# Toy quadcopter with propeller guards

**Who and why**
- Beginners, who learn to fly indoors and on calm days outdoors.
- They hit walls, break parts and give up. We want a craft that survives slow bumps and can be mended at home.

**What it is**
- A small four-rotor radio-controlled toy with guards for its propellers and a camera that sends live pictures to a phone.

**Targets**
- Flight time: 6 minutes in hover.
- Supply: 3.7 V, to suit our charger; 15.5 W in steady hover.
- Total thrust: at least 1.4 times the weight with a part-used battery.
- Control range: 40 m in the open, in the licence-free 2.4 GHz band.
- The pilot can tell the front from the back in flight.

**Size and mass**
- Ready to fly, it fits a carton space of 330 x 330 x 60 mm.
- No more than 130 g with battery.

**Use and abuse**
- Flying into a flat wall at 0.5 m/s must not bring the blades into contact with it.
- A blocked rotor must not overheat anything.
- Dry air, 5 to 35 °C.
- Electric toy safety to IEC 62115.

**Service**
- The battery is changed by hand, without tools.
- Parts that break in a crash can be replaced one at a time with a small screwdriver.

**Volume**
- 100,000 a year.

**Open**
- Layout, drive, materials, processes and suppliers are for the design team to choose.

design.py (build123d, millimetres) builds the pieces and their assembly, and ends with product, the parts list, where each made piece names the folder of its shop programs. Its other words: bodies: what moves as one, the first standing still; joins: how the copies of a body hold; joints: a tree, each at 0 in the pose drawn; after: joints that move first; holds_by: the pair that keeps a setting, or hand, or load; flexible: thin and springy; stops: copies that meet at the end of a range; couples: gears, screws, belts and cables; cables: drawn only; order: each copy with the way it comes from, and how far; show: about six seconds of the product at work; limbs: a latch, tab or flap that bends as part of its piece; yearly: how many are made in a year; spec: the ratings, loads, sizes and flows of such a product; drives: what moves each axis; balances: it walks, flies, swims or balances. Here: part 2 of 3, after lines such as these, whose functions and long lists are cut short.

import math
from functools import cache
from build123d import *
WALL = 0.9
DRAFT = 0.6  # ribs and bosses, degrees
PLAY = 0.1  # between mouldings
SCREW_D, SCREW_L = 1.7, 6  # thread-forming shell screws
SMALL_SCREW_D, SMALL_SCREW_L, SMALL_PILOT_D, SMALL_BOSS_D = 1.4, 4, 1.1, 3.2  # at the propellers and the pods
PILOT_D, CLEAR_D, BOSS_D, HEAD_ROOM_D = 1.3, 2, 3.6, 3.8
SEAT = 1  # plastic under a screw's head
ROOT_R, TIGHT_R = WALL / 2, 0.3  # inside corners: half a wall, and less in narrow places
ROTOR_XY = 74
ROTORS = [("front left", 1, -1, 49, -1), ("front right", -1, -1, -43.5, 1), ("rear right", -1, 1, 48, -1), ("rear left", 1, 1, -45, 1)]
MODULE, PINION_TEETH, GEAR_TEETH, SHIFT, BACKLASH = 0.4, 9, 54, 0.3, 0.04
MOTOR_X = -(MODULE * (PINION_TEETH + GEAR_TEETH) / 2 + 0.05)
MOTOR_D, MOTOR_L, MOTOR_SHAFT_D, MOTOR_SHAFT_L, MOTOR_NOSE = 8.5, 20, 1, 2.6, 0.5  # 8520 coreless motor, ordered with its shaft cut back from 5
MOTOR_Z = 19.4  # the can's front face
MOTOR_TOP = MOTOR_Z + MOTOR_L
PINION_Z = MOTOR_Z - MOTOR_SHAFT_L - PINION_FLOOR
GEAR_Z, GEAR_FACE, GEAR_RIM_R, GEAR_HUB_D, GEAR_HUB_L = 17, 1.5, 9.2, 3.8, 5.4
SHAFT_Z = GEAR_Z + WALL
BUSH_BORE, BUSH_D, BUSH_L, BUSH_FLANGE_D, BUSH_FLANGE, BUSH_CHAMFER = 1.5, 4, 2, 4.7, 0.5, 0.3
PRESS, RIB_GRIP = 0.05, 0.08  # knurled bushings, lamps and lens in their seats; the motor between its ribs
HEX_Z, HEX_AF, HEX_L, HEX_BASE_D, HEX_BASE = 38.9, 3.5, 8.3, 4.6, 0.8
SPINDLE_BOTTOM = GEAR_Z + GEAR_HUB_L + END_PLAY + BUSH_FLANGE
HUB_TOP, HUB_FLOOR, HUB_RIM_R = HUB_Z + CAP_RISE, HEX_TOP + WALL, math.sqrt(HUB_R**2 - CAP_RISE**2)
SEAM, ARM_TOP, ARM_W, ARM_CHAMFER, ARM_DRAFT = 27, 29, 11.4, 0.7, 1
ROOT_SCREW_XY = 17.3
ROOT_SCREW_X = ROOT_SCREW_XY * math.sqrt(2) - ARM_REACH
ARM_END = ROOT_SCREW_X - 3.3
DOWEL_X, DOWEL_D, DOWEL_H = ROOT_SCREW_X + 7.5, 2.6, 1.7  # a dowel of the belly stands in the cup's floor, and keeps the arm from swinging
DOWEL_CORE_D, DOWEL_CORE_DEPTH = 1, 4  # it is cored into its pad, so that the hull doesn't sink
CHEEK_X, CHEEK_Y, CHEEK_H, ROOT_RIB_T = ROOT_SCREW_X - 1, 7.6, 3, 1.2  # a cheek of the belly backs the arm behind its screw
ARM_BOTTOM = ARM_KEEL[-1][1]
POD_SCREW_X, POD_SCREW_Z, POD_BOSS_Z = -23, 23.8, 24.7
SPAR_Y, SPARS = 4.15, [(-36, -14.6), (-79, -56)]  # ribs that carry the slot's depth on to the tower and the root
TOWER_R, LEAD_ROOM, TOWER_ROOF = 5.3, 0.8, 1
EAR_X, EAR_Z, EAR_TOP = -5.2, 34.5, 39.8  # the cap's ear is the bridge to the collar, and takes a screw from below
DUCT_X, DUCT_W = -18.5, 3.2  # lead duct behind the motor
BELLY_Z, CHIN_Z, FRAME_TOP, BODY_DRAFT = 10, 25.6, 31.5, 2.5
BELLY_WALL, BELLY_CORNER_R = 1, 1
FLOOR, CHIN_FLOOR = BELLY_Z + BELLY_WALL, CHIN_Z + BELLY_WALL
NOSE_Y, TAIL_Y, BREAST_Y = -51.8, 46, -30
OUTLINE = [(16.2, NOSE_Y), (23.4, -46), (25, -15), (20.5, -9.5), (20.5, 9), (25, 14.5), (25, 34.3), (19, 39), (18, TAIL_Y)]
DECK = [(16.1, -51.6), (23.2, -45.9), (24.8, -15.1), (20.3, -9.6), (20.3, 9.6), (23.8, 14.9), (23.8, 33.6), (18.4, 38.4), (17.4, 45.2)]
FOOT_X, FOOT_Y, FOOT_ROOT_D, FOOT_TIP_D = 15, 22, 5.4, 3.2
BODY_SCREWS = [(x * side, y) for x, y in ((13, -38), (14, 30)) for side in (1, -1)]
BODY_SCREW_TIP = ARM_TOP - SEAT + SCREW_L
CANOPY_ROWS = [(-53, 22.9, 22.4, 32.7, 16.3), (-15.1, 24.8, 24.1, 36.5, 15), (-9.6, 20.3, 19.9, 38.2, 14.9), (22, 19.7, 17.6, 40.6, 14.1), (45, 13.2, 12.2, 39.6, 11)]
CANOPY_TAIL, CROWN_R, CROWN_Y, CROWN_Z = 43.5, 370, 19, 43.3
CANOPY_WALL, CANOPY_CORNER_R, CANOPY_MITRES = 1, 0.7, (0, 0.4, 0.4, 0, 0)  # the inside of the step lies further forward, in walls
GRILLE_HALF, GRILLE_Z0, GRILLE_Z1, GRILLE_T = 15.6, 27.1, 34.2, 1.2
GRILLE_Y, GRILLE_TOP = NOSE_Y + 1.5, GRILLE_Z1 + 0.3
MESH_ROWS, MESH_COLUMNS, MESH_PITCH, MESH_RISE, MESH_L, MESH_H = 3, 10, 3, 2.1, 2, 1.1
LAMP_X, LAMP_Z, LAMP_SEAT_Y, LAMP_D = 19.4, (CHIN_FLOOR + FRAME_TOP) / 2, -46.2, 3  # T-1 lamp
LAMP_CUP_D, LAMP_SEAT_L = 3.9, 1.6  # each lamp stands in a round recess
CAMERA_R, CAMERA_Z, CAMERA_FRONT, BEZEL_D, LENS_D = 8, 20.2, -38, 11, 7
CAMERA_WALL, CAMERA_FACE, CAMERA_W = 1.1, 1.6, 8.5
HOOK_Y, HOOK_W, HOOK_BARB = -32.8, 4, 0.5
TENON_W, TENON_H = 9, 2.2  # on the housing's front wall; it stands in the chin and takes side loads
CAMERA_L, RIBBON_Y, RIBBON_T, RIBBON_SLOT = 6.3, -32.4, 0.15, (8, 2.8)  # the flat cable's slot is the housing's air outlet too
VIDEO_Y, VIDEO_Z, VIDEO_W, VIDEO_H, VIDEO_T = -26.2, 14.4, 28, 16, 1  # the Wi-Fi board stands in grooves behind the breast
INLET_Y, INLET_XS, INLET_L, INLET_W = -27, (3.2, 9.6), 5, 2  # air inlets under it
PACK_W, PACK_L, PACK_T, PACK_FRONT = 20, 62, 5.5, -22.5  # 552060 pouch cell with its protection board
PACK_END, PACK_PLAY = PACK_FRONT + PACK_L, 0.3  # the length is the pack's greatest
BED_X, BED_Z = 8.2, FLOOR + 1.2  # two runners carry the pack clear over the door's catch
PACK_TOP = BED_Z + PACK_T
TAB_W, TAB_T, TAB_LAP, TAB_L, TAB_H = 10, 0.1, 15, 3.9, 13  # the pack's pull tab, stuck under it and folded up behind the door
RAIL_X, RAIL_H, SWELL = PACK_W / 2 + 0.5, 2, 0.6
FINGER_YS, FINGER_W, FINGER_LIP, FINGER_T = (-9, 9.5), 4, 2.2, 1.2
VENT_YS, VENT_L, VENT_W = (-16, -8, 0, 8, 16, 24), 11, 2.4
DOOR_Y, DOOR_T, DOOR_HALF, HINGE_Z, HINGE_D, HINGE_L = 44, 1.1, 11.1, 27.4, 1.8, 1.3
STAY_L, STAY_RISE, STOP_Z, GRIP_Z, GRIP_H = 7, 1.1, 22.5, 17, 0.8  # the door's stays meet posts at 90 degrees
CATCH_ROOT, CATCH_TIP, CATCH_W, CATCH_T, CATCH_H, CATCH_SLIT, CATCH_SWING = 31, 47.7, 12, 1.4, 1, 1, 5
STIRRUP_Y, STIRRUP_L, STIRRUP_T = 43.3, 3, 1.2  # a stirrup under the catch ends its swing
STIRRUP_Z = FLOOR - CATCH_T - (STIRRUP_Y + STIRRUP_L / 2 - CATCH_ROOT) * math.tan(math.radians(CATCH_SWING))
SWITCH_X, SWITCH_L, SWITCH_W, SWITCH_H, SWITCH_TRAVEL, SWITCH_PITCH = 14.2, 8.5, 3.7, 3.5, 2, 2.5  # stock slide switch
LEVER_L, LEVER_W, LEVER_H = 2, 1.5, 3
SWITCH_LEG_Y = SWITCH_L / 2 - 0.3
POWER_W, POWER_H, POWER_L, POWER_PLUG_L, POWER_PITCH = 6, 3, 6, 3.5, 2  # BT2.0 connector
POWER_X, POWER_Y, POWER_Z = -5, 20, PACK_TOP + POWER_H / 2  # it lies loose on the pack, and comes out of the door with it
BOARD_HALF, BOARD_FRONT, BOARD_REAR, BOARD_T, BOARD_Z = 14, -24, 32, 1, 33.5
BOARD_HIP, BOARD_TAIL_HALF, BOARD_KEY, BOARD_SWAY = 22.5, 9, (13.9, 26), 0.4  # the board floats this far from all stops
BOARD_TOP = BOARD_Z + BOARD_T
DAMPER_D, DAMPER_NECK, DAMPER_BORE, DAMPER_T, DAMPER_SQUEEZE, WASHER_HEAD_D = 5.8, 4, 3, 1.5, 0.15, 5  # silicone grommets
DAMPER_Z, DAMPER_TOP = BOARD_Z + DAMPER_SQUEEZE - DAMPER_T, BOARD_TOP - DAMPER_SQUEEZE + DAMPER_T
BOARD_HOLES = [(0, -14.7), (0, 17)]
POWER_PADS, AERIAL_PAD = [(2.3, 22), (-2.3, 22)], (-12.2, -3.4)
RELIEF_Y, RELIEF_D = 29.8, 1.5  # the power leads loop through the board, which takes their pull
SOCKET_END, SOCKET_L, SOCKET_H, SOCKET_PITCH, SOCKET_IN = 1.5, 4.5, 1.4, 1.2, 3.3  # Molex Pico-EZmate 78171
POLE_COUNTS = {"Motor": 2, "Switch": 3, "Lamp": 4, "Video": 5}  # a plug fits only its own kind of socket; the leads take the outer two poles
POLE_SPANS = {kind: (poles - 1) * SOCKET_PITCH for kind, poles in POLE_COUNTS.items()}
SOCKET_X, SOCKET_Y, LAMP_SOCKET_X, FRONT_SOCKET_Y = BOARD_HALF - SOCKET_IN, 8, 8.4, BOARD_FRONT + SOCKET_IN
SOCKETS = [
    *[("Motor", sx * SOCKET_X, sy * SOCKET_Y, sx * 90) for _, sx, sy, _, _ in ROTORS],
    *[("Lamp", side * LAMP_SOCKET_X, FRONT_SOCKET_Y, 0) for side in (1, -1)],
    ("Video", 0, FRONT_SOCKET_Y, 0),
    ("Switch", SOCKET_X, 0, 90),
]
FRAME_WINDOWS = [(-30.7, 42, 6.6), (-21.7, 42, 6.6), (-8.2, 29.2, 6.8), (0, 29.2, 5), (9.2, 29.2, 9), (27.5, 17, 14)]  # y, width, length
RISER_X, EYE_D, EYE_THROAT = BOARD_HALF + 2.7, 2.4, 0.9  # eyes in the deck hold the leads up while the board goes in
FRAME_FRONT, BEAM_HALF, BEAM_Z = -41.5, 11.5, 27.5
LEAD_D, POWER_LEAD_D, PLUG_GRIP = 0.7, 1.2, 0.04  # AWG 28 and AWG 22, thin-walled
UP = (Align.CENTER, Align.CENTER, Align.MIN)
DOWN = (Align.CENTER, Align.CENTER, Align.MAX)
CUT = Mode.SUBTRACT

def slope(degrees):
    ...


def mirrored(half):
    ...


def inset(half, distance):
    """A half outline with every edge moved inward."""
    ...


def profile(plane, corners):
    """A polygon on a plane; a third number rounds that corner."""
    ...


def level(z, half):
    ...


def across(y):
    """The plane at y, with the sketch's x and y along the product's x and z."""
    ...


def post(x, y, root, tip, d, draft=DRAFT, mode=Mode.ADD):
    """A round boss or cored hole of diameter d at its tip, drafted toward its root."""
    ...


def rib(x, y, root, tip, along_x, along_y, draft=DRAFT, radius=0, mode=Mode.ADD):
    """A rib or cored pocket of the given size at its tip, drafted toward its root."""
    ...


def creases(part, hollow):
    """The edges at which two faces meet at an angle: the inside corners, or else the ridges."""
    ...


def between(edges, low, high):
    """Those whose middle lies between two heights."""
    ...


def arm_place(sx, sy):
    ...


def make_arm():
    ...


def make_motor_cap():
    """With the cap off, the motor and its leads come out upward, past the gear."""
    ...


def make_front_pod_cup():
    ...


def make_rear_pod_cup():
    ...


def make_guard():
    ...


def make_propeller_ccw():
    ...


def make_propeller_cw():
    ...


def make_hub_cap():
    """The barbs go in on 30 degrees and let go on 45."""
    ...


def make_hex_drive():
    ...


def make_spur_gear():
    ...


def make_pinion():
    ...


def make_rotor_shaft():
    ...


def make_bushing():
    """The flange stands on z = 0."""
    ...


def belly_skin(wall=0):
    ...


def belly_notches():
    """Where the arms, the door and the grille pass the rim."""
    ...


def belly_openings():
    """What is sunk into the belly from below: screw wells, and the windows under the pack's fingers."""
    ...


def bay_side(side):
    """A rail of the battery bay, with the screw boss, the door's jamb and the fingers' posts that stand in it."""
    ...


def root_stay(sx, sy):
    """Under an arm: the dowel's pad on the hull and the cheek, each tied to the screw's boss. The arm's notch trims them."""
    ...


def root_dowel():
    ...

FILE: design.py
def belly_room():
    """The inside of the belly, less its bosses and ribs, with their roots rounded."""
    base, chin_base, boss_d = BELLY_Z + WALL / 2, CHIN_FLOOR - WALL / 2, HEAD_ROOM_D + 2 * BELLY_WALL
    with BuildPart() as large:
        for _, sx, sy, _, _ in ROTORS:
            post(sx * ROOT_SCREW_XY, sy * ROOT_SCREW_XY, base, ARM_BOTTOM, boss_d)
            add(root_stay(sx, sy))
        for x, y in BODY_SCREWS[:2]:
            post(x, y, chin_base, ARM_TOP, boss_d)
        rib(0, PACK_FRONT - BELLY_WALL / 2 - PLAY, base, BED_Z + 3, PACK_W - 6, BELLY_WALL, radius=0.4)  # the pack's front stop
        for side in (1, -1):
            add(bay_side(side))
            rib(side * BED_X, (PACK_FRONT + DOOR_Y) / 2, base, BED_Z, 1.2, DOOR_Y - PACK_FRONT - 3, draft=2, radius=0.5)
            rib(side * LAMP_X, LAMP_SEAT_Y + 2 + PLAY, chin_base, ARM_TOP, BELLY_WALL, 2, radius=0.3)  # behind the lamp, between its legs
    with BuildPart() as small:
        rib(SWITCH_X + 1, 0, base, FLOOR + 2.5, SWITCH_W + 4.4, BELLY_WALL)  # parted by the switch's pocket, it holds the switch's sides
        for side in (1, -1):
            rib(SWITCH_X + 0.4, side * ((SWITCH_L + BELLY_WALL) / 2 + PLAY), base, FLOOR + 2.5, 2 * SWITCH_W, BELLY_WALL)
            rib(side * (VIDEO_W / 2 + 0.1), VIDEO_Y, base, VIDEO_Z + VIDEO_H / 2, 2, VIDEO_T + 2.2, radius=0.5)  # grooved for the Wi-Fi board
            rib(side * 8, GRILLE_Y + GRILLE_T + PLAY + 1, chin_base, CHIN_FLOOR + 1.2, WALL, 2, radius=0.3)  # behind the grille
    with BuildPart() as room:
        add(belly_skin(BELLY_WALL))
        ledge = between(creases(room.part, hollow=True), CHIN_Z, CHIN_FLOOR + PLAY)
        fillet([*between(creases(room.part, hollow=False), BELLY_Z, ARM_TOP), *ledge], BELLY_CORNER_R)
        for ribs, radius in ((large, ROOT_R), (small, TIGHT_R)):
            add(ribs.part, mode=CUT)
            fillet(between(room.edges(Select.NEW), BELLY_Z, ARM_TOP), radius)
        rib(0, DOOR_Y, FLOOR + BELLY_CORNER_R, FLOOR, 2 * RAIL_X + 1, 2 * BELLY_CORNER_R)  # the door's sill stays level
    return room.part


@cache
def make_belly():
    roof = PACK_TOP + SWELL
    with BuildPart() as holes:
        for x, y, z in [(sx * ROOT_SCREW_XY, sy * ROOT_SCREW_XY, ARM_BOTTOM) for _, sx, sy, _, _ in ROTORS] + [(x, y, ARM_TOP) for x, y in BODY_SCREWS]:
            post(x, y, z, z - SEAT, CLEAR_D, draft=0)
        for x, y, _ in [(arm_place(sx, sy) * Pos(DOWEL_X, 0)).position for _, sx, sy, _, _ in ROTORS]:
            post(x, y, ARM_BOTTOM + DOWEL_H, ARM_BOTTOM - DOWEL_CORE_DEPTH, DOWEL_CORE_D)
        for y in VENT_YS:
            rib(0, y, FLOOR, BELLY_Z, VENT_L, VENT_W, draft=3, radius=1)
        rib(SWITCH_X, 0, FLOOR + SWITCH_H, FLOOR, SWITCH_W + 2 * PLAY, SWITCH_L, draft=2)
        rib(SWITCH_X, 0, FLOOR, BELLY_Z, LEVER_W + 1, LEVER_L + SWITCH_TRAVEL + 1, draft=0)
        rib(0, RIBBON_Y, CHIN_FLOOR, CHIN_Z, *RIBBON_SLOT, draft=0, radius=1)
        rib(0, CAMERA_FRONT + CAMERA_FACE / 2, CHIN_FLOOR, CHIN_Z, TENON_W + 2 * PLAY, CAMERA_FACE + 2 * PLAY, draft=0)
        rib(0, VIDEO_Y, VIDEO_Z + VIDEO_H, VIDEO_Z, VIDEO_W + 2 * PLAY, VIDEO_T + PLAY)
        for side in (1, -1):
            for x in INLET_XS:
                rib(side * x, INLET_Y, VIDEO_Z + 1, BELLY_Z, INLET_L, INLET_W, draft=1, radius=0.8)
            rib(side * (CAMERA_R - 0.85), HOOK_Y, CHIN_FLOOR, CHIN_Z, 1.7, HOOK_W + 0.4, draft=0)
            rib(side * (CATCH_W + CATCH_SLIT) / 2, (CATCH_ROOT + CATCH_TIP) / 2, FLOOR, BELLY_Z, CATCH_SLIT, CATCH_TIP - CATCH_ROOT, draft=0)
    with BuildPart() as belly:
        add(belly_skin())
        fillet(creases(belly.part, hollow=True).sort_by_distance((0, BREAST_Y, CHIN_Z))[0], ROOT_R)  # under the chin
        with Locations((0, 0, BELLY_Z)), GridLocations(2 * FOOT_X, 2 * FOOT_Y, 2, 2):
            add(foot())
        fillet(between(creases(belly.part, hollow=True), 0, FLOOR), TIGHT_R)
        add(belly_room(), mode=CUT)
        for side in (1, -1):
            rib(side * (RAIL_X + 0.7), DOOR_Y - (STAY_RISE + PLAY) / 2, BELLY_Z + WALL / 2, STOP_Z, 1.2, STAY_RISE - PLAY)  # stops the door, shut and open
            rib(side * (RAIL_X + 0.6), DOOR_Y - STAY_RISE - 0.2, BELLY_Z + WALL / 2, BED_Z + RAIL_H, 0.9, 1)  # joins it to the rail
            for y in FINGER_YS:
                rib(side * (RAIL_X - FINGER_LIP / 2 + 0.3), y, roof, roof + FINGER_T, FINGER_LIP + 0.6, FINGER_W)
        add(belly_notches(), mode=CUT)
        add([arm_place(sx, sy) * root_dowel() for _, sx, sy, _, _ in ROTORS])
        cheeks = [(arm_place(sx, sy) * Pos(CHEEK_X, sx * sy * ARM_W / 2, ARM_BOTTOM)).position for _, sx, sy, _, _ in ROTORS]
        fillet(belly.edges().filter_by(lambda edge: any((edge @ 0.5 - root).length < PLAY for root in cheeks)), ARM_CHAMFER)  # the cheeks' roots, under the cups' chamfers
        add([belly_openings(), foot_hollows(), holes.part], mode=CUT)
        fillet([belly.edges().sort_by_distance((side * RAIL_X, y, roof))[0] for side in (1, -1) for y in FINGER_YS], TIGHT_R)  # under the fingers' lips
        extrude(profile(Plane.YZ, [(DOOR_Y + y * (HINGE_D / 2 + PLAY), z, r) for y, z, r in ((-1, ARM_TOP, 0), (-1, HINGE_Z - 1, 0.8), (1, HINGE_Z - 1, 0.8), (1, ARM_TOP, 0))]), DOOR_HALF + HINGE_L + 0.2, both=True, mode=CUT)
        barb = DOOR_Y + DOOR_T + 0.2  # the door's catch, with a ramp of 25 degrees
        tongue = [(CATCH_ROOT - 4, BELLY_Z), (CATCH_ROOT - 2, FLOOR - CATCH_T), (CATCH_TIP, FLOOR - CATCH_T), (CATCH_TIP, FLOOR), (barb + 0.3, FLOOR + CATCH_H), (barb, FLOOR + CATCH_H), (barb, FLOOR, TIGHT_R), (CATCH_ROOT - 4, FLOOR)]
        extrude(profile(Plane.YZ, tongue), CATCH_W / 2, both=True)
        with BuildPart():
            rib(0, STIRRUP_Y, BELLY_Z, STIRRUP_Z - STIRRUP_T, CATCH_W + 2 * (CATCH_SLIT + STIRRUP_T), STIRRUP_L, draft=1)
            add(stirrup_room(), mode=CUT)
    return belly.part


def stirrup_room(reach=CATCH_TIP):
    half = CATCH_W / 2 + CATCH_SLIT
    with BuildPart() as room:
        extrude(profile(across(STIRRUP_Y - STIRRUP_L / 2 - 0.3), mirrored([(half, STIRRUP_Z), (half, BELLY_Z)])), reach - STIRRUP_Y + STIRRUP_L, dir=(0, 1, 0))
    return room.part


def foot_hollows():
    with BuildPart() as hollows:
        with Locations((0, 0, FLOOR)), GridLocations(2 * FOOT_X, 2 * FOOT_Y, 2, 2):
            Cone(0.6, FOOT_ROOT_D / 2 - 1.1, FLOOR - 2, align=DOWN)
    return hollows.part


def foot():
    with BuildPart() as peg:
        Cone(FOOT_TIP_D / 2, FOOT_ROOT_D / 2, BELLY_Z, align=DOWN)
        fillet(peg.edges().group_by(Axis.Z)[0], 1.3)
    return peg.part


def make_battery_door():
    with BuildPart() as door:
        extrude(profile(across(DOOR_Y), mirrored([(DOOR_HALF, FLOOR + 0.2), (DOOR_HALF, HINGE_Z)])), DOOR_T, dir=(0, 1, 0))
        with Locations((0, DOOR_Y, HINGE_Z)):
            Cylinder(HINGE_D / 2, 2 * (DOOR_HALF + HINGE_L), rotation=(0, 90, 225))
        for side in (1, -1):  # ribs that keep the pack from sliding back
            with BuildSketch(across(DOOR_Y)):
                with Locations((side * 7.5, BED_Z + PACK_T / 2 + 0.5)):
                    Rectangle(1.2, 3.4)
            extrude(amount=DOOR_Y - PACK_END - PACK_PLAY, taper=DRAFT)
            ends = []  # the stay: a cheek with a lip along its top
            for y, heel, draft in ((DOOR_Y, -2, 0), (DOOR_Y - STAY_L, 0.8, 0.07)):
                cheek, lip, under, top = RAIL_X - 0.3 - draft, DOOR_HALF + 0.07 - draft, STAY_RISE + draft, STAY_RISE + 1.5 - draft
                corners = [(RAIL_X - 1.6 + draft, heel), (cheek, heel), (cheek, under), (lip, under), (lip, top), (RAIL_X - 1.6 + draft, top)]
                ends.append(profile(across(y), [(side * x, HINGE_Z + z) for x, z in corners]))
            loft(ends, ruled=True)
        with BuildSketch(across(DOOR_Y + DOOR_T)):  # grip
            with Locations((0, GRIP_Z)):
                SlotOverall(12, 1.2)
        extrude(amount=-GRIP_H)
    return door.part


# ---- Frame
@cache
def frame_skin(wall=0):
    with BuildPart() as skin:
        loft([level(ARM_TOP, inset(OUTLINE, wall * 1.1)), level(FRAME_TOP - wall, inset(DECK, wall))], ruled=True)
    return skin.part


@cache
def frame_openings():
    """Wells that take the canopy's bosses."""
    with BuildPart() as wells:
        for x, y in BODY_SCREWS:
            post(x, y, FRAME_TOP, ARM_TOP + SEAT, BOSS_D + 2 * PLAY, draft=5)
    return wells.part


def board_pilots():
    with BuildPart() as pilots:
        for x, y in BOARD_HOLES:
            post(x, y, DAMPER_TOP, DAMPER_TOP - SCREW_L - 0.5, PILOT_D, draft=0.5)
    return pilots.part


@cache
def make_frame():
    ceiling, under = FRAME_TOP - WALL / 2, FRAME_TOP - WALL
    with BuildPart() as beams:  # over the arms' roots, from rim to rim
        for _, y in BOARD_HOLES:
            rib(0, y, ceiling, ARM_TOP + PLAY, 2 * OUTLINE[2][0], WALL)
        add(frame_skin(WALL / 2), mode=Mode.INTERSECT)
    with BuildPart() as frame:
        add(frame_skin())
        add(frame_skin(WALL), mode=CUT)
        split(bisect_by=across(OUTLINE[1][1] + 0.3), keep=Keep.BOTTOM)
        rib(0, FRAME_FRONT - 5, FRAME_TOP, under, 2 * OUTLINE[1][0] - 2.4, 10, draft=0, mode=CUT)
        for y, width, length in FRAME_WINDOWS:
            rib(0, y, FRAME_TOP, under, width, length, draft=0, radius=2, mode=CUT)
        for _, x, y, turn in SOCKETS:
            if turn:
                post(math.copysign(RISER_X, x), y, FRAME_TOP, under, EYE_D, draft=0, mode=CUT)
                rib(math.copysign(RISER_X - 2, x), y, FRAME_TOP, under, 4, EYE_THROAT, draft=0, mode=CUT)
        for x, y in BODY_SCREWS:
            post(x, y, ceiling, ARM_TOP, BOSS_D + 2.2, draft=3)
            post(x, y, FRAME_TOP, ARM_TOP, CLEAR_D, draft=0, mode=CUT)
        add(frame_openings(), mode=CUT)
        add(beams.part)
        for x, y in BOARD_HOLES:
            rib(x, y, ceiling, BEAM_Z, 2 * BEAM_HALF, WALL + 0.1)  # stiffens the deck under the board's screw
            for side in (1, -1):  # stop the board while a plug is pressed in
                post(side * BEAM_HALF, y, ceiling, BOARD_Z - BOARD_SWAY, 1.8, draft=3)
            post(x, y, ceiling, DAMPER_Z, DAMPER_D - 0.4, draft=3)
            post(x, y, DAMPER_Z, DAMPER_TOP, DAMPER_BORE - 0.07, draft=0.5)  # the screw seats on this; the board touches only the grommet
            post(x, y, ceiling, DAMPER_TOP - SCREW_L - 0.5 - WALL, BOSS_D, draft=3)
        add(board_pilots(), mode=CUT)
        post(*BOARD_KEY, ceiling, BOARD_TOP, 1.6, draft=2)  # lets the board in one way only
        for side in (1, -1):
            rib(side * (OUTLINE[3][0] - BELLY_WALL - 0.2 - WALL / 2), 0, ceiling, ARM_TOP - 1.2, WALL, 10)  # locates it in the belly
            rib(side * (OUTLINE[3][0] - WALL), 0, ceiling, ARM_TOP, WALL, 10, draft=0)
            rib(side * (DOOR_HALF + 0.8), DOOR_Y, ceiling, ARM_TOP, 1, 2.6)  # shuts in the door's pins
            rib(side * (DOOR_HALF + 0.8), DOOR_Y, ARM_TOP, HINGE_Z + HINGE_D / 2 + PLAY, 1, HINGE_D - PLAY, draft=0)
            rib(0, side * SWITCH_LEG_Y, ceiling, ARM_TOP - 1, 2 * (OUTLINE[3][0] - 1.7), WALL)
            rib(SWITCH_X, side * SWITCH_LEG_Y, ceiling, FLOOR + SWITCH_H + PLAY, SWITCH_W - 0.7, 1)  # holds the switch down
    return frame.part


# ---- Canopy and nose
def crown_height(x, y):
    return CROWN_Z - ((y - CROWN_Y) ** 2 + x**2) / (2 * CROWN_R)


@cache
def canopy_skin(wall=0, skirt=0):
    """skirt: how far the walls run on below the rim."""
    hem, lean = FRAME_TOP - skirt, 0.9
    with BuildPart() as skin:
        sections = []
        for (y, base, shoulder, height, crown), mitre in zip(CANOPY_ROWS, CANOPY_MITRES):
            top = crown_height(crown, y)
            beyond = (crown - (shoulder - crown) * 0.5, top + (top - height) * 0.5)
            half = inset([(base, FRAME_TOP - wall), (shoulder, height), beyond], wall)
            flare = skirt * (half[0][0] - half[1][0]) / (half[1][1] - FRAME_TOP)
            sections.append(profile(across(y - mitre * wall), mirrored([(half[0][0] + flare, hem), *half[1:]])))
        loft(sections, ruled=True)
        (nose_x, nose_y), (cheek_x, cheek_y) = DECK[:2]
        ends = inset([DECK[0], (2 * cheek_x - nose_x, 2 * cheek_y - nose_y), (2 * cheek_x - nose_x, CANOPY_TAIL)], wall)
        loft([level(hem, inset(ends, -lean * skirt / (CROWN_Z + 1 - FRAME_TOP))), level(CROWN_Z + 1, inset(ends, lean))], ruled=True, mode=Mode.INTERSECT)
        with Locations((0, CROWN_Y, CROWN_Z - CROWN_R)):
            Sphere(CROWN_R - wall, rotation=(0, 90, 0), mode=Mode.INTERSECT)
    return skin.part


def canopy_room():
    """The inside of the canopy, less its bosses and ribs. The rear bosses' fillets tie them to the wall."""
    skirt = 4
    hem = FRAME_TOP - skirt
    with BuildPart() as room:
        add(canopy_skin(CANOPY_WALL, skirt))
        fillet(between(creases(room.part, hollow=False), hem, CROWN_Z), CANOPY_CORNER_R)
        for x, y in BODY_SCREWS:
            post(x, y, CROWN_Z, hem, BOSS_D - 2 * skirt * slope(DRAFT), mode=CUT)
            fillet(between(room.edges(Select.NEW), hem, CROWN_Z), ROOT_R if y < 0 else TIGHT_R)
        for side in (1, -1):
            rib(side * 8, GRILLE_Y + GRILLE_T + PLAY + 1, CROWN_Z, GRILLE_Z1 - 0.8, WALL, 2, radius=0.3, mode=CUT)  # behind the grille
            fillet(room.edges(Select.NEW), TIGHT_R)
    return room.part


@cache
def make_canopy():
    with BuildPart() as canopy:
        add(canopy_skin())
        add(canopy_room(), mode=CUT)
        for x, y in BODY_SCREWS:
            post(x, y, FRAME_TOP, ARM_TOP + SEAT, BOSS_D, draft=0)
            end = crown_height(x, y) - (1.2 if y < 0 else 2)  # the pilot has its size at the screw's tip, and tapers on to core the boss
            post(x, y, ARM_TOP + SEAT, end, PILOT_D - 2 * (end - BODY_SCREW_TIP) * slope(DRAFT), mode=CUT)
        rib(0, NOSE_Y, FRAME_TOP, GRILLE_Z1, 2 * GRILLE_HALF, 2 * (GRILLE_Y - NOSE_Y) + 0.6, draft=3, mode=CUT)
    return canopy.part


@cache
def make_nose_grille():
    middle, (nose_x, nose_y), (cheek_x, cheek_y) = (GRILLE_Z0 + GRILLE_Z1) / 2, *DECK[:2]
    edge = OUTLINE[1][0] - WALL - 0.2
    edge_y = nose_y + (edge - nose_x) * (cheek_y - nose_y) / (cheek_x - nose_x)
    with BuildPart() as grille:
        extrude(profile(across(GRILLE_Y), mirrored([(GRILLE_HALF, CHIN_FLOOR), (GRILLE_HALF, GRILLE_TOP)])), GRILLE_T, dir=(0, 1, 0))
        chamfer(grille.edges().filter_by(Axis.X).group_by(Axis.Z)[0], TIGHT_R)  # its foot clears the belly's fillets
        with BuildSketch(across(GRILLE_Y)):
            for row in range(MESH_ROWS):
                with Locations((0, middle + (row - 1) * MESH_RISE)), GridLocations(MESH_PITCH, 1, MESH_COLUMNS - row % 2, 1):
                    SlotOverall(MESH_L, MESH_H)
        extrude(amount=-GRILLE_T, mode=CUT)
        for side in (1, -1):  # lamp blocks
            corners = [(GRILLE_HALF - 0.4, nose_y), (nose_x, nose_y), (edge, edge_y), (edge, LAMP_SEAT_Y), (LAMP_X - 2.6, LAMP_SEAT_Y), (GRILLE_HALF, GRILLE_Y + GRILLE_T), (GRILLE_HALF - 0.4, GRILLE_Y + GRILLE_T)]
            extrude(profile(Plane.XY.offset(CHIN_FLOOR), [(side * x, y) for x, y in corners]), FRAME_TOP - CHIN_FLOOR, dir=(0, 0, 1))
            with Locations((side * LAMP_X, LAMP_SEAT_Y, LAMP_Z)):
                Cylinder((LAMP_D - PRESS) / 2, 6, rotation=(90, 0, 0), align=UP, mode=CUT)
            with Locations((side * LAMP_X, LAMP_SEAT_Y - LAMP_SEAT_L, LAMP_Z)):
                Cone(LAMP_CUP_D / 2 - 0.2, LAMP_CUP_D / 2, 3.5, rotation=(90, 0, 0), align=UP, mode=CUT)
    return grille.part


def camera_shell(wall=0):
    with BuildPart() as shell:
        with BuildSketch(across(BREAST_Y - PLAY)):
            with Locations((0, CAMERA_Z + CAMERA_R)):
                SlotOverall(4 * CAMERA_R - 2 * wall, 2 * (CAMERA_R - wall), rotation=90)
        extrude(amount=BREAST_Y - PLAY - CAMERA_FRONT - CAMERA_FACE * bool(wall), taper=1)
        fillet(shell.edges().group_by(Axis.Y)[0], 2 - 1.3 * wall)
        split(bisect_by=Plane.XY.offset(CHIN_Z), keep=Keep.BOTTOM)
    return shell.part


@cache
def make_camera_housing():
    catch = CHIN_FLOOR + 0.15
    with BuildPart() as housing:
        add(camera_shell())
        add(camera_shell(CAMERA_WALL), mode=CUT)
        chamfer(housing.edges().group_by(Axis.Z)[-1].group_by(Axis.Y)[-1], ROOT_R)  # clears the fillet under the chin
        with Locations(Location((0, CAMERA_FRONT, CAMERA_Z), (-90, 0, 0))):
            Cone(BEZEL_D / 2 - 0.4, BEZEL_D / 2 - 0.8, 0.5, align=UP, mode=CUT)
            Cylinder((LENS_D - PRESS) / 2, 2, align=UP, mode=CUT)
        with BuildSketch(across(CAMERA_FRONT + CAMERA_FACE)):  # two ribs keep the camera upright
            with Locations((0, CAMERA_Z)), GridLocations(CAMERA_W + 2 * PLAY + 1.2, 1, 2, 1):
                Rectangle(1.2, 5)
        extrude(amount=-2.5)
        outer, inner = CAMERA_R - 0.1, CAMERA_R - 0.1 - WALL
        hook = [(inner, CHIN_Z), (outer, CHIN_Z), (outer, catch), (outer + PLAY + HOOK_BARB, catch), (outer + PLAY + HOOK_BARB, catch + 0.3), (outer - 0.2, catch + 1.6), (inner, catch + 1.6)]
        for side in (1, -1):
            extrude(profile(across(HOOK_Y), [(side * x, z) for x, z in hook]), HOOK_W / 2, both=True)
        half, top = TENON_W / 2, CHIN_Z + TENON_H
        extrude(profile(across(CAMERA_FRONT), mirrored([(half, CHIN_Z), (half, top - 0.6), (half - 0.4, top)])), CAMERA_FACE, dir=(0, 1, 0))
    return housing.part


# ---- Flight board
BOARD_OUTLINE = mirrored([(BOARD_HALF, BOARD_FRONT), (BOARD_HALF, BOARD_HIP), (BOARD_TAIL_HALF, BOARD_REAR)])


def make_flight_board():
    with BuildPart() as board:
        extrude(profile(Plane.XY, BOARD_OUTLINE), BOARD_T, dir=(0, 0, 1))
        with Locations(*BOARD_HOLES):
            Hole(DAMPER_NECK / 2)
        with Locations(*[(x, RELIEF_Y) for x, _ in POWER_PADS]):
            Hole(RELIEF_D / 2)
    return board.part


# ---- Bought parts; connectors, switch and camera have their outer sizes, without contacts, latches or chips
def make_motor_can():
    """The front face lies on z = 0 and the shaft points to -z."""
    with BuildPart() as can:
        Cylinder(MOTOR_D / 2, MOTOR_L, align=UP)
        fillet(can.edges().filter_by(GeomType.CIRCLE), 0.35)
        Cylinder(1.5, MOTOR_NOSE, align=DOWN)
        post(0, 0, MOTOR_L, MOTOR_L - 0.4, MOTOR_D - 2.4, draft=0, mode=CUT)
        for side in (1, -1):  # brush terminals
            post(0, side, MOTOR_L - 0.4, MOTOR_L + 0.6, 0.8, draft=0)
        post(0, 0, -MOTOR_NOSE, MOTOR_L - 2, MOTOR_SHAFT_D + 0.06, draft=0, mode=CUT)
    return can.part


def make_motor_shaft():
    with BuildPart() as shaft:
        post(0, 0, -MOTOR_SHAFT_L, MOTOR_L - 3, MOTOR_SHAFT_D, draft=0)
        chamfer(shaft.edges().group_by(Axis.Z)[0], 0.1)
    return shaft.part


def make_screw(d, length):
    with BuildPart() as screw:
        head, height = 0.94 * d, 0.83 * d
        revolve(profile(Plane.XZ, [(0, -length), (0.15, -length), (d / 2, 0.8 * d - length), (d / 2, 0), (head, 0), (head, height, 0.4 * d), (0, height)]), Axis.Z)
        with Locations((0, 0, height)):
            for turn in (0, 90):
                Box(d, 0.22 * d, 0.55 * d, rotation=(0, 0, turn), align=DOWN, mode=CUT)
    return screw.part


def make_board_screw():
    with BuildPart() as screw:
        add(make_screw(SCREW_D, SCREW_L))
        Cylinder(WASHER_HEAD_D / 2, 0.4, align=UP)
    return screw.part


def make_lamp():
    with BuildPart() as lamp:
        Cylinder(LAMP_D / 2, 5.2, align=UP)
        fillet(lamp.edges().group_by(Axis.Z)[-1], 1.45)
        Cylinder(1.9, 1, align=UP)
        with GridLocations(2.54, 1, 2, 1):
            Box(0.5, 0.5, 4, align=DOWN)
    return lamp.part


def make_camera_module():
    """The lens points to +z from the shoulder that bears on the housing."""
    with BuildPart() as camera:
        Cylinder(LENS_D / 2, CAMERA_FACE, align=UP)
        with Locations((0, 0, CAMERA_FACE)):
            Cone(1, 2.6, 0.6, align=DOWN, mode=CUT)
        Box(CAMERA_W, CAMERA_W, CAMERA_L, align=DOWN)  # the belly's breast stands close behind it
    return camera.part


def make_video_board():
    """It stands on z = 0, with the shield can toward +y and the flat cable's keyed socket toward -y."""
    with BuildPart() as board:
        Box(VIDEO_W, VIDEO_T, VIDEO_H, align=UP)
        with Locations((0, 0, 4)):
            Box(16, VIDEO_T / 2 + 1.5, 10, align=(Align.CENTER, Align.MIN, Align.MIN))
        with Locations((0, 0, VIDEO_H - 3.6)):
            Box(8, VIDEO_T / 2 + 1.2, 2.8, align=(Align.CENTER, Align.MAX, Align.MIN))
    return board.part


def make_battery():
    with BuildPart() as pack:
        Box(PACK_W, PACK_L, PACK_T, align=(Align.CENTER, Align.MIN, Align.MIN))
        fillet(pack.edges().filter_by(Axis.Y), 1.2)
        chamfer(pack.faces().sort_by(Axis.Y)[0].edges(), 0.4)
    return pack.part


def make_pull_tab():
    """The pack ends at y = 0."""
    with BuildPart() as tab:
        extrude(profile(Plane.YZ, [(-TAB_LAP, 0), (TAB_L, 0, 1.5), (TAB_L, TAB_H), (TAB_L - TAB_T, TAB_H), (TAB_L - TAB_T, TAB_T, 1.5 - TAB_T), (-TAB_LAP, TAB_T)]), TAB_W / 2, both=True)
    return tab.part

def make_switch_body():
    """The base lies on z = 0 with its pins below; the lever slides along x."""
    with BuildPart() as body:
        Box(SWITCH_L - 0.4, SWITCH_W - 0.4, SWITCH_H, align=UP)
        with Locations((0, 0, SWITCH_H)):
            Box(SWITCH_L, SWITCH_W, SWITCH_H - 0.8, align=DOWN)  # steel frame
            Box(LEVER_L + SWITCH_TRAVEL + 0.2, LEVER_W + 0.2, 1, align=DOWN, mode=CUT)
        with GridLocations(SWITCH_PITCH, 1, 3, 1):
            Box(0.6, 0.4, 3.2, align=DOWN)
    return body.part


def make_switch_lever():
    with BuildPart() as lever:
        with Locations((-SWITCH_TRAVEL / 2, 0, SWITCH_H - 0.95)):
            Box(LEVER_L, LEVER_W, LEVER_H + 0.95, align=UP)
    return lever.part


def lead_plug(kind, less=0):
    """Pressed into its socket from above; the leads leave toward -y."""
    width = POLE_SPANS[kind] + 2 * SOCKET_END
    with BuildPart() as plug:
        with Locations((0, -0.4, 0.35)):
            Box(width - 1.2 - less, SOCKET_L - 0.8, 1.2, align=UP)
            with Locations((0, 0.8, 0)):
                Box(width - 0.6, 0.8, 1.2, align=UP)  # keys
    return plug.part


def board_socket(kind):
    with BuildPart() as socket:
        Box(POLE_SPANS[kind] + 2 * SOCKET_END, SOCKET_L, SOCKET_H, align=UP)
        add(lead_plug(kind, less=PLUG_GRIP), mode=CUT)
    return socket.part


def make_motor_socket():
    return board_socket("Motor")


def make_motor_plug():
    return lead_plug("Motor")


def make_lamp_socket():
    return board_socket("Lamp")


def make_lamp_plug():
    return lead_plug("Lamp")


def make_video_socket():
    return board_socket("Video")


def make_video_plug():
    return lead_plug("Video")


def make_switch_socket():
    return board_socket("Switch")


def make_switch_plug():
    return lead_plug("Switch")


def make_power_plug(less=0):
    """The leads leave toward +y."""
    with BuildPart() as plug:
        Box(POWER_W, POWER_PLUG_L, POWER_H, align=(Align.CENTER, Align.MIN, Align.CENTER))
        extrude(profile(Plane.XZ, mirrored([(2.3 - less / 2, -0.9), (2.3 - less / 2, 0.3), (1.7, 0.9)])), 4, dir=(0, -1, 0))  # keyed nose
    return plug.part


def make_power_socket():
    with BuildPart() as socket:
        Box(POWER_W, POWER_L, POWER_H, align=(Align.CENTER, Align.MAX, Align.CENTER))
        add(make_power_plug(less=PLUG_GRIP), mode=CUT)
    return socket.part


def make_board_damper():
    """The board's underside lies on z = 0."""
    with BuildPart() as damper:
        with Locations((0, 0, -DAMPER_T), (0, 0, BOARD_T)):
            Cylinder(DAMPER_D / 2, DAMPER_T, align=UP)
        fillet(damper.edges().filter_by(GeomType.CIRCLE), 0.3)
        Cylinder(DAMPER_NECK / 2, BOARD_T, align=UP)
        Hole(DAMPER_BORE / 2)
    return damper.part


# ---- Leads
def lead(d, finish, corners):
    """A lead through its corners, each bent to a little over three diameters."""
    points, through = [Vector(*c) for c in corners], []
    ways = [(b - a).normalized() for a, b in zip(points, points[1:])]
    through.append((points[0], ways[0]))
    for corner, before, after in zip(points[1:], ways, ways[1:]):
        back = 3.2 * d * slope(before.get_angle(after) / 2)
        through += [(corner - before * back, before), (corner + after * back, after)]
    through.append((points[-1], ways[-1]))
    return {"d": d, "finish": finish, "through": [["airframe", [round(v, 2) for v in p], [round(v, 3) for v in way]] for p, way in through]}


PLUG_Z, PLUG_OUT = BOARD_TOP + 0.95, SOCKET_L / 2


def motor_lead(sx, sy, pole, finish):
    """Over the can, down the duct, along the arm beside the slot, round a service loop under the deck, and up through its eye."""
    side = -pole  # mirrored with the arm, so neighbouring motors have plus on opposite brushes
    pin = -sx * sy * pole  # plus is pin 1 of all four sockets
    top, duct, run, y = MOTOR_TOP + LEAD_ROOM / 2, DUCT_X + 0.5, SEAM - 2.1, SOCKET_Y + pin * SOCKET_PITCH / 2
    lane, loop_x, loop_z = SPAR_Y - WALL, 4.5, ARM_TOP + 0.5
    in_arm = [(MOTOR_X - 0.4, 1, top), (duct, 1, top), (duct, 1, run), (POD_SCREW_X + 1, lane, run), (ARM_END - 2.7, lane, run)]
    corners = [tuple((arm_place(1, 1) * Pos(x, side * across_arm, z)).position) for x, across_arm, z in in_arm]
    corners += [(loop_x, y, run - 1 if pin < 0 < side else run), (loop_x, y, loop_z), (RISER_X, y, loop_z), (RISER_X, y, PLUG_Z), (SOCKET_X + PLUG_OUT, y, PLUG_Z)]
    return lead(LEAD_D, finish, [(sx * x, sy * y, z) for x, y, z in corners])


def lamp_lead(side, pole, finish):
    outer = -side * pole  # plus is the socket's pin 1, toward -x
    leg, pin, mouth = side * (LAMP_X + outer * 1.27), side * (LAMP_SOCKET_X + outer * POLE_SPANS["Lamp"] / 2), FRONT_SOCKET_Y - PLUG_OUT
    return lead(LEAD_D, finish, [(leg, LAMP_SEAT_Y + 5, LAMP_Z), (leg, -33, LAMP_Z), (side * (14.5 + outer), outer - 29, PLUG_Z), (pin, mouth - 4 + outer, PLUG_Z), (pin, mouth, PLUG_Z)])


def camera_ribbon():
    z = VIDEO_Z + VIDEO_H - 2.2
    return lead(RIBBON_T, "amber plastic", [(0, RIBBON_Y, CAMERA_Z + CAMERA_W / 2), (0, RIBBON_Y, z), (0, VIDEO_Y - VIDEO_T / 2 - 1.2, z)])


def video_lead(pole, finish):
    pad, pin, y, z = 6 - pole * SOCKET_PITCH / 2, -pole * POLE_SPANS["Video"] / 2, VIDEO_Y - 4.3, VIDEO_Z + VIDEO_H - 2.2
    return lead(LEAD_D, finish, [(pad, VIDEO_Y - VIDEO_T / 2, z), (pad, y, z), (pad, y, PLUG_Z), (pin, y + 4 - pole, PLUG_Z), (pin, FRONT_SOCKET_Y - PLUG_OUT, PLUG_Z)])


def switch_lead(pole, finish):
    pin, y, loop_x, low, high = (1 - pole) * SWITCH_PITCH / 2, -pole * SOCKET_PITCH / 2, 6, SEAM - 2.1, ARM_TOP + 0.5
    corners = [(SWITCH_X, pin, FLOOR + SWITCH_H + 3.2), (SWITCH_X, pin, low), (loop_x, y, low), (loop_x, y, high), (RISER_X, y, high)]
    return lead(LEAD_D, finish, [*corners, (RISER_X, y, PLUG_Z), (SOCKET_X + PLUG_OUT, -pole * POLE_SPANS["Switch"] / 2, PLUG_Z)])


def pack_lead(pole, finish):
    """From the top of the pack's taped end, round to the plug."""
    x, loop = POWER_X + pole * POWER_PITCH / 2, PACK_END + 1 - pole
    return lead(POWER_LEAD_D, finish, [(-x, PACK_END - 7, PACK_TOP + 0.3), (-x, loop, POWER_Z), (x, loop, POWER_Z), (x, POWER_Y + POWER_PLUG_L, POWER_Z)])


def board_lead(pole, finish):
    """The pigtail: long enough for its socket to hang 30 mm out of the door, and stowed in a loop over the pack."""
    (x, y), end_x, arch, run, loop = POWER_PADS[pole < 0], POWER_X + pole * POWER_PITCH / 2, BOARD_TOP + 4, BEAM_Z - 1.3, POWER_Y - 16
    corners = [(x, y, BOARD_TOP), (x, y, arch), (x, RELIEF_Y, arch), (x, RELIEF_Y, run), (x, loop, run), (end_x, loop, POWER_Z), (end_x, POWER_Y - POWER_L, POWER_Z)]
    return lead(POWER_LEAD_D, finish, corners)


def aerial():
    """A quarter wave at 2.4 GHz, 31 mm."""
    z = BOARD_TOP + 3
    return lead(LEAD_D, "grey plastic", [(*AERIAL_PAD, BOARD_TOP), (*AERIAL_PAD, z), (-7, 25, z)])


# ---- Assembly of one arm; k counts the rotors from 1
def cup_name(k):
    return f"Front pod cup-{k}" if k < 3 else f"Rear pod cup-{k - 2}"


def propeller_name(k):
    return f"Propeller {'CW' if ROTORS[k - 1][4] < 0 else 'CCW'}-{(k + 1) // 2}"


def copies(name, first, last):
    return [f"{name}-{k}" for k in range(first, last + 1)]


def connectors(half):
    """The copies of all sockets, or of all plugs."""
    kinds = [kind for kind, *_ in SOCKETS]
    return [name for kind in POLE_COUNTS for name in copies(f"{kind} {half}", 1, kinds.count(kind))]


def put(names, way, travel):
    return {"put": names, "from": way, "travel": travel}


ABOVE, BELOW, BEHIND = [0, 0, 1], [0, 0, -1], [0, 1, 0]


def arm_steps(k):
    return [
        {"group": f"motor {k}", "steps": [{"put": [f"Motor can-{k}", f"Motor shaft-{k}"]}, put([f"Pinion-{k}"], BELOW, 10)]},
        {"group": f"shaft {k}", "steps": [{"put": [f"Spur gear-{k}"]}, put([f"Rotor shaft-{k}"], ABOVE, 12)]},
        {"group": f"arm {k}", "steps": [
            {"put": [f"Arm-{k}"]},
            put([f"Bushing-{k}"], BELOW, 12),
            put([f"Bushing-{k + 4}"], ABOVE, 10),
            put([f"@motor {k}"], ABOVE, 28),  # its plug is fed down through the tower first
            put([f"Motor cap-{k}"], ABOVE, 10),
            put([f"Pod screw-{k + 4}"], BELOW, 20),
            put([f"@shaft {k}"], BELOW, 32),  # each bushing first gets a drop of light synthetic oil that is safe for ABS
            put([f"Hex drive-{k}"], ABOVE, 12),
            put([cup_name(k)], BELOW, 18),
            put([f"Pod screw-{k}"], BELOW, 15),
        ]},
    ]


if __name__ == "__main__":
    arms = [arm_place(sx, sy) for _, sx, sy, _, _ in ROTORS]
    hubs = [Location((sx * ROTOR_XY, sy * ROTOR_XY, 0), (0, 0, angle)) for _, sx, sy, angle, _ in ROTORS]
    seats = {kind: [Location((x, y, BOARD_TOP), (0, 0, turn)) for name, x, y, turn in SOCKETS if name == kind] for kind in POLE_COUNTS}
    head_down = Rot(180, 0, 0)
    shell_screw, small_screw = make_screw(SCREW_D, SCREW_L), make_screw(SMALL_SCREW_D, SMALL_SCREW_L)
    bushing, gear, pinion, shaft, hex_drive, cap = make_bushing(), make_spur_gear(), make_pinion(), make_rotor_shaft(), make_hex_drive(), make_hub_cap()
    can, motor_shaft, lamp, damper = make_motor_can(), make_motor_shaft(), make_lamp(), make_board_damper()
    assembly = Compound(children=[
        Location() * make_belly(),  # Belly-1
        Location() * make_frame(),  # Frame-1
        Location() * make_canopy(),  # Canopy-1
        Location() * make_nose_grille(),  # Nose grille-1
        Location() * make_camera_housing(),  # Camera housing-1
        Location((0, CAMERA_FRONT + CAMERA_FACE, CAMERA_Z), (90, 0, 0)) * make_camera_module(),  # Camera module-1
        Location((0, VIDEO_Y, VIDEO_Z)) * make_video_board(),  # Video board-1
        *[Location((side * LAMP_X, LAMP_SEAT_Y + 1, LAMP_Z), (90, 0, 0)) * lamp for side in (1, -1)],  # Lamp
        Location() * make_battery_door(),  # Battery door-1
        Location((0, PACK_FRONT, BED_Z)) * make_battery(),  # Battery-1
        Location((0, PACK_END, BED_Z - TAB_T)) * make_pull_tab(),  # Pull tab-1
        Location((POWER_X, POWER_Y, POWER_Z)) * make_power_socket(),  # Power socket-1
        Location((POWER_X, POWER_Y, POWER_Z)) * make_power_plug(),  # Power plug-1
        Location((SWITCH_X, 0, FLOOR + SWITCH_H), (180, 0, -90)) * make_switch_body(),  # Power switch-1
        Location((SWITCH_X, 0, FLOOR + SWITCH_H), (180, 0, -90)) * make_switch_lever(),  # Switch lever-1
        Location((0, 0, BOARD_Z)) * make_flight_board(),  # Flight board-1
        *[Location((x, y, BOARD_Z)) * damper for x, y in BOARD_HOLES],  # Board damper
        *[place * make_motor_socket() for place in seats["Motor"]],  # Motor socket
        *[place * make_motor_plug() for place in seats["Motor"]],  # Motor plug
        *[place * make_lamp_socket() for place in seats["Lamp"]],  # Lamp socket
        *[place * make_lamp_plug() for place in seats["Lamp"]],  # Lamp plug
        *[place * make_video_socket() for place in seats["Video"]],  # Video socket
        *[place * make_video_plug() for place in seats["Video"]],  # Video plug
        *[place * make_switch_socket() for place in seats["Switch"]],  # Switch socket
        *[place * make_switch_plug() for place in seats["Switch"]],  # Switch plug
        *[place * make_arm() for place in arms],  # Arm
        *[place * make_motor_cap() for place in arms],  # Motor cap
        *[place * make_front_pod_cup() for place in arms[:2]],  # Front pod cup
        *[place * make_rear_pod_cup() for place in arms[2:]],  # Rear pod cup
        *[place * make_guard() for place in arms],  # Guard
        *[place * Pos(MOTOR_X, 0, MOTOR_Z) * can for place in arms],  # Motor can
        *[place * Pos(MOTOR_X, 0, MOTOR_Z) * motor_shaft for place in arms],  # Motor shaft
        *[place * Pos(MOTOR_X, 0, PINION_Z) * pinion for place in arms],  # Pinion
        *[place * Pos(0, 0, SPINDLE_BOTTOM - BUSH_FLANGE) * bushing for place in arms],  # Bushing
        *[place * Pos(0, 0, HEX_Z) * head_down * bushing for place in arms],  # Bushing
        *[place * Location((0, 0, GEAR_Z), (0, 0, 180 / GEAR_TEETH)) * gear for place in arms],  # Spur gear
        *[place * Pos(0, 0, SHAFT_Z) * shaft for place in hubs],  # Rotor shaft
        *[place * Pos(0, 0, HEX_Z) * hex_drive for place in hubs],  # Hex drive
        *[place * make_propeller_cw() for place in hubs[::2]],  # Propeller CW
        *[place * make_propeller_ccw() for place in hubs[1::2]],  # Propeller CCW
        *[place * Pos(0, 0, HUB_FLOOR) * small_screw for place in hubs],  # Propeller screw
        *[place * cap for place in hubs],  # Hub cap
        *[place * Pos(POD_SCREW_X, 0, POD_SCREW_Z) * head_down * small_screw for place in arms],  # Pod screw
        *[place * Pos(EAR_X, 0, EAR_Z - SEAT) * head_down * small_screw for place in arms],  # Pod screw
        *[place * Pos(ROOT_SCREW_X, 0, ARM_BOTTOM - SEAT) * head_down * shell_screw for place in arms],  # Shell screw
        *[Pos(x, y, ARM_TOP - SEAT) * head_down * shell_screw for x, y in BODY_SCREWS],  # Shell screw
        *[Pos(x, y, DAMPER_TOP) * make_board_screw() for x, y in BOARD_HOLES],  # Board screw
    ])

MOTOR = f"coreless motor 8.5 x 20, shaft 1 cut to {MOTOR_SHAFT_L} long, 3.7 V, 46000 rpm, 2.2 A, two CW (red and blue leads) and two CCW (white and black)"
PACK = "lithium polymer pouch cell 552060, 3.7 V, 0.55 Ah, 25C, 5.5 x 20 x 62, with protection board, thermistor and pull tab"
SWITCH = "slide switch SPDT, 8.5 x 3.7, 2 mm travel, lever 3"
SHELL, GLOSS = "#3c3e40 plastic", "#2c2d2f plastic"
NUMBERED = list(enumerate(ROTORS, 1))
POLES = ((1, "red plastic"), (-1, "black plastic"))

product = {
    "name": "Toy quadcopter with propeller guards",
    "yearly": 100000,
    "pieces": {
        "Belly": {"folder": "belly", "material": "ABS", "finish": SHELL},
        "Frame": {"folder": "frame", "material": "ABS", "finish": SHELL},
        "Canopy": {"folder": "canopy", "material": "ABS", "finish": "#46484b plastic"},
        "Nose grille": {"folder": "nose_grille", "material": "ABS", "finish": GLOSS},
        "Camera housing": {"folder": "camera_housing", "material": "ABS", "finish": SHELL},
        "Battery door": {"folder": "battery_door", "material": "ABS", "finish": SHELL},
        "Arm": {"folder": "arm", "material": "ABS", "finish": SHELL},
        "Motor cap": {"folder": "motor_cap", "material": "ABS", "finish": SHELL},
        "Front pod cup": {"folder": "front_pod_cup", "material": "ABS", "finish": SHELL},
        "Rear pod cup": {"folder": "rear_pod_cup", "material": "ABS", "finish": SHELL},
        "Guard": {"folder": "guard", "material": "PP", "finish": SHELL},
        "Propeller CW": {"folder": "propeller_cw", "material": "PP", "finish": "#505254 plastic"},
        "Propeller CCW": {"folder": "propeller_ccw", "material": "PP", "finish": "#505254 plastic"},
        "Hub cap": {"folder": "hub_cap", "material": "PP", "finish": GLOSS},
        "Hex drive": {"folder": "hex_drive", "material": "acetal (POM)", "finish": "black plastic"},
        "Spur gear": {"folder": "spur_gear", "material": "acetal (POM)", "finish": "white plastic"},
        "Pinion": {"folder": "pinion", "material": "PA6", "finish": "white plastic"},
        "Bushing": {"folder": "bushing", "material": "brass C360", "finish": "brass"},
        "Rotor shaft": {"folder": "rotor_shaft", "material": "stainless steel 304", "finish": "stainless steel"},  # hard-drawn wire
        "Flight board": {"folder": "flight_board", "material": "FR4", "finish": "green"},
        "Motor can": {"bought": MOTOR, "material": "steel, nickel plated", "finish": "nickel", "grams": 5.51},
        "Motor shaft": {"bought": MOTOR, "material": "stainless steel", "finish": "steel", "grams": 0.12},
        "Battery": {"bought": PACK, "material": "cell in aluminium foil", "finish": "aluminium", "grams": 13.5},
        "Pull tab": {"bought": PACK, "material": "PET tape", "finish": "yellow plastic", "grams": 0.04, "flexible": True},
        "Power socket": {"bought": "keyed battery socket BT2.0, 2 poles, 9 A", "material": "nylon", "finish": "white plastic", "grams": 0.2},
        "Power plug": {"bought": "keyed battery plug BT2.0, 2 poles, 9 A", "material": "nylon", "finish": "white plastic", "grams": 0.2},
        **{f"{kind} socket": {"bought": f"Pico-EZmate header 78171-000{poles}, {poles} poles, 3 A", "material": "LCP", "finish": "black plastic", "grams": (poles + 1) / 100} for kind, poles in POLE_COUNTS.items()},
        **{f"{kind} plug": {"bought": f"Pico-EZmate keyed plug 78172-000{poles}, {poles} poles, 3 A", "material": "nylon", "finish": "white plastic", "grams": (poles + 1) / 100} for kind, poles in POLE_COUNTS.items()},
        "Power switch": {"bought": SWITCH, "material": "zinc steel", "finish": "zinc steel", "grams": 0.24},
        "Switch lever": {"bought": SWITCH, "material": "pom", "finish": "black plastic", "grams": 0.04},
        "Camera module": {"bought": "camera head with flat cable, 0.3 MP, 0.15 W", "material": "LCP", "finish": "black plastic", "grams": 0.5},
        "Video board": {"bought": f"Wi-Fi video module {VIDEO_W} x {VIDEO_H}, 3.7 V 0.65 W", "material": "FR4", "finish": "green", "grams": 1.4},
        "Lamp": {"bought": "LED 3", "finish": "clear"},
        "Board damper": {"bought": f"silicone grommet, 30 Shore A, for a {DAMPER_NECK} mm hole, {DAMPER_NECK} x {DAMPER_BORE}, {BOARD_T} mm panel", "material": "silicone", "finish": "grey rubber", "grams": 0.07},
        "Board screw": {"bought": f"washer-head tapping screw {SCREW_D} x {SCREW_L}, head {WASHER_HEAD_D}, cross recess", "material": "steel", "finish": "zinc steel", "grams": 0.2,
                        "threads": [{"male": True, "d": SCREW_D, "pitch": -0.75, "from": [0, 0, 0], "to": [0, 0, -SCREW_L]}]},
        "Shell screw": {"bought": f"TAPPING {SCREW_D}x{SCREW_L}"},
        "Propeller screw": {"bought": f"TAPPING {SMALL_SCREW_D}x{SMALL_SCREW_L}"},
        "Pod screw": {"bought": f"TAPPING {SMALL_SCREW_D}x{SMALL_SCREW_L}"},
    },
    "bodies": {
        "airframe": ["Belly-1"],
        **{f"{name} rotor": [f"Spur gear-{k}", f"Rotor shaft-{k}", f"Hex drive-{k}", propeller_name(k), f"Propeller screw-{k}", f"Hub cap-{k}"] for k, (name, *_) in NUMBERED},
        **{f"{name} motor": [f"Motor shaft-{k}", f"Pinion-{k}"] for k, (name, *_) in NUMBERED},
        "door": ["Battery door-1"],
        "lever": ["Switch lever-1"],
    },
    "joins": [
        *[[f"Bushing-{k + more}", f"Arm-{k}", "press"] for k, _ in NUMBERED for more in (0, 4)],  # the knurls here and on the rotor shafts are drawn smooth
        *[[f"{a}-{k}", f"{b}-{k}", "press"] for k, _ in NUMBERED for a, b in (("Motor can", "Arm"), ("Pinion", "Motor shaft"), ("Rotor shaft", "Spur gear"), ("Rotor shaft", "Hex drive"))],
        *[[f"Guard-{k}", f"Arm-{k}", "snap"] for k, _ in NUMBERED],
        *[[cup_name(k), f"Arm-{k}", "snap"] for k, _ in NUMBERED],
        *[[f"Hub cap-{k}", propeller_name(k), "snap"] for k, _ in NUMBERED],
        *[[lamp, "Nose grille-1", "press"] for lamp in copies("Lamp", 1, 2)],
        *[[socket, "Flight board-1", "solder"] for socket in connectors("socket")],
        *[[plug, socket, "press"] for plug, socket in zip(connectors("plug"), connectors("socket"))],  # they latch and can be pulled
        ["Camera module-1", "Camera housing-1", "press"],
        ["Camera housing-1", "Belly-1", "snap"],
        ["Pull tab-1", "Battery-1", "glue"],  # self-adhesive tape
        ["Power plug-1", "Battery-1", "rests"],
        ["Power plug-1", "Power socket-1", "press"],  # held by its contacts' friction, and pulled to change the pack
    ],
    "joints": [
        *[{"name": f"{name} rotor", "type": "hinge", "on": "airframe", "moves": f"{name} rotor", "at": [sx * ROTOR_XY, sy * ROTOR_XY, SEAM], "axis": ABOVE} for name, sx, sy, _, _ in ROTORS],
        *[{"name": f"{name} motor", "type": "hinge", "on": "airframe", "moves": f"{name} motor", "at": list((arm_place(sx, sy) * Pos(MOTOR_X, 0, SEAM)).position), "axis": ABOVE} for name, sx, sy, _, _ in ROTORS],
        {"name": "door", "type": "hinge", "on": "airframe", "moves": "door", "at": [0, DOOR_Y, HINGE_Z], "axis": [1, 0, 0], "range": [0, 90], "after": {"door catch": -CATCH_SWING}, "holds_by": ["Battery door-1", "Belly-1"]},  # the catch holds it shut; open, it hangs by its weight
        {"name": "switch", "type": "slide", "on": "airframe", "moves": "lever", "at": [SWITCH_X, 0, FLOOR], "axis": BEHIND, "range": [0, SWITCH_TRAVEL], "holds_by": ["Switch lever-1", "Power switch-1"]},
    ],
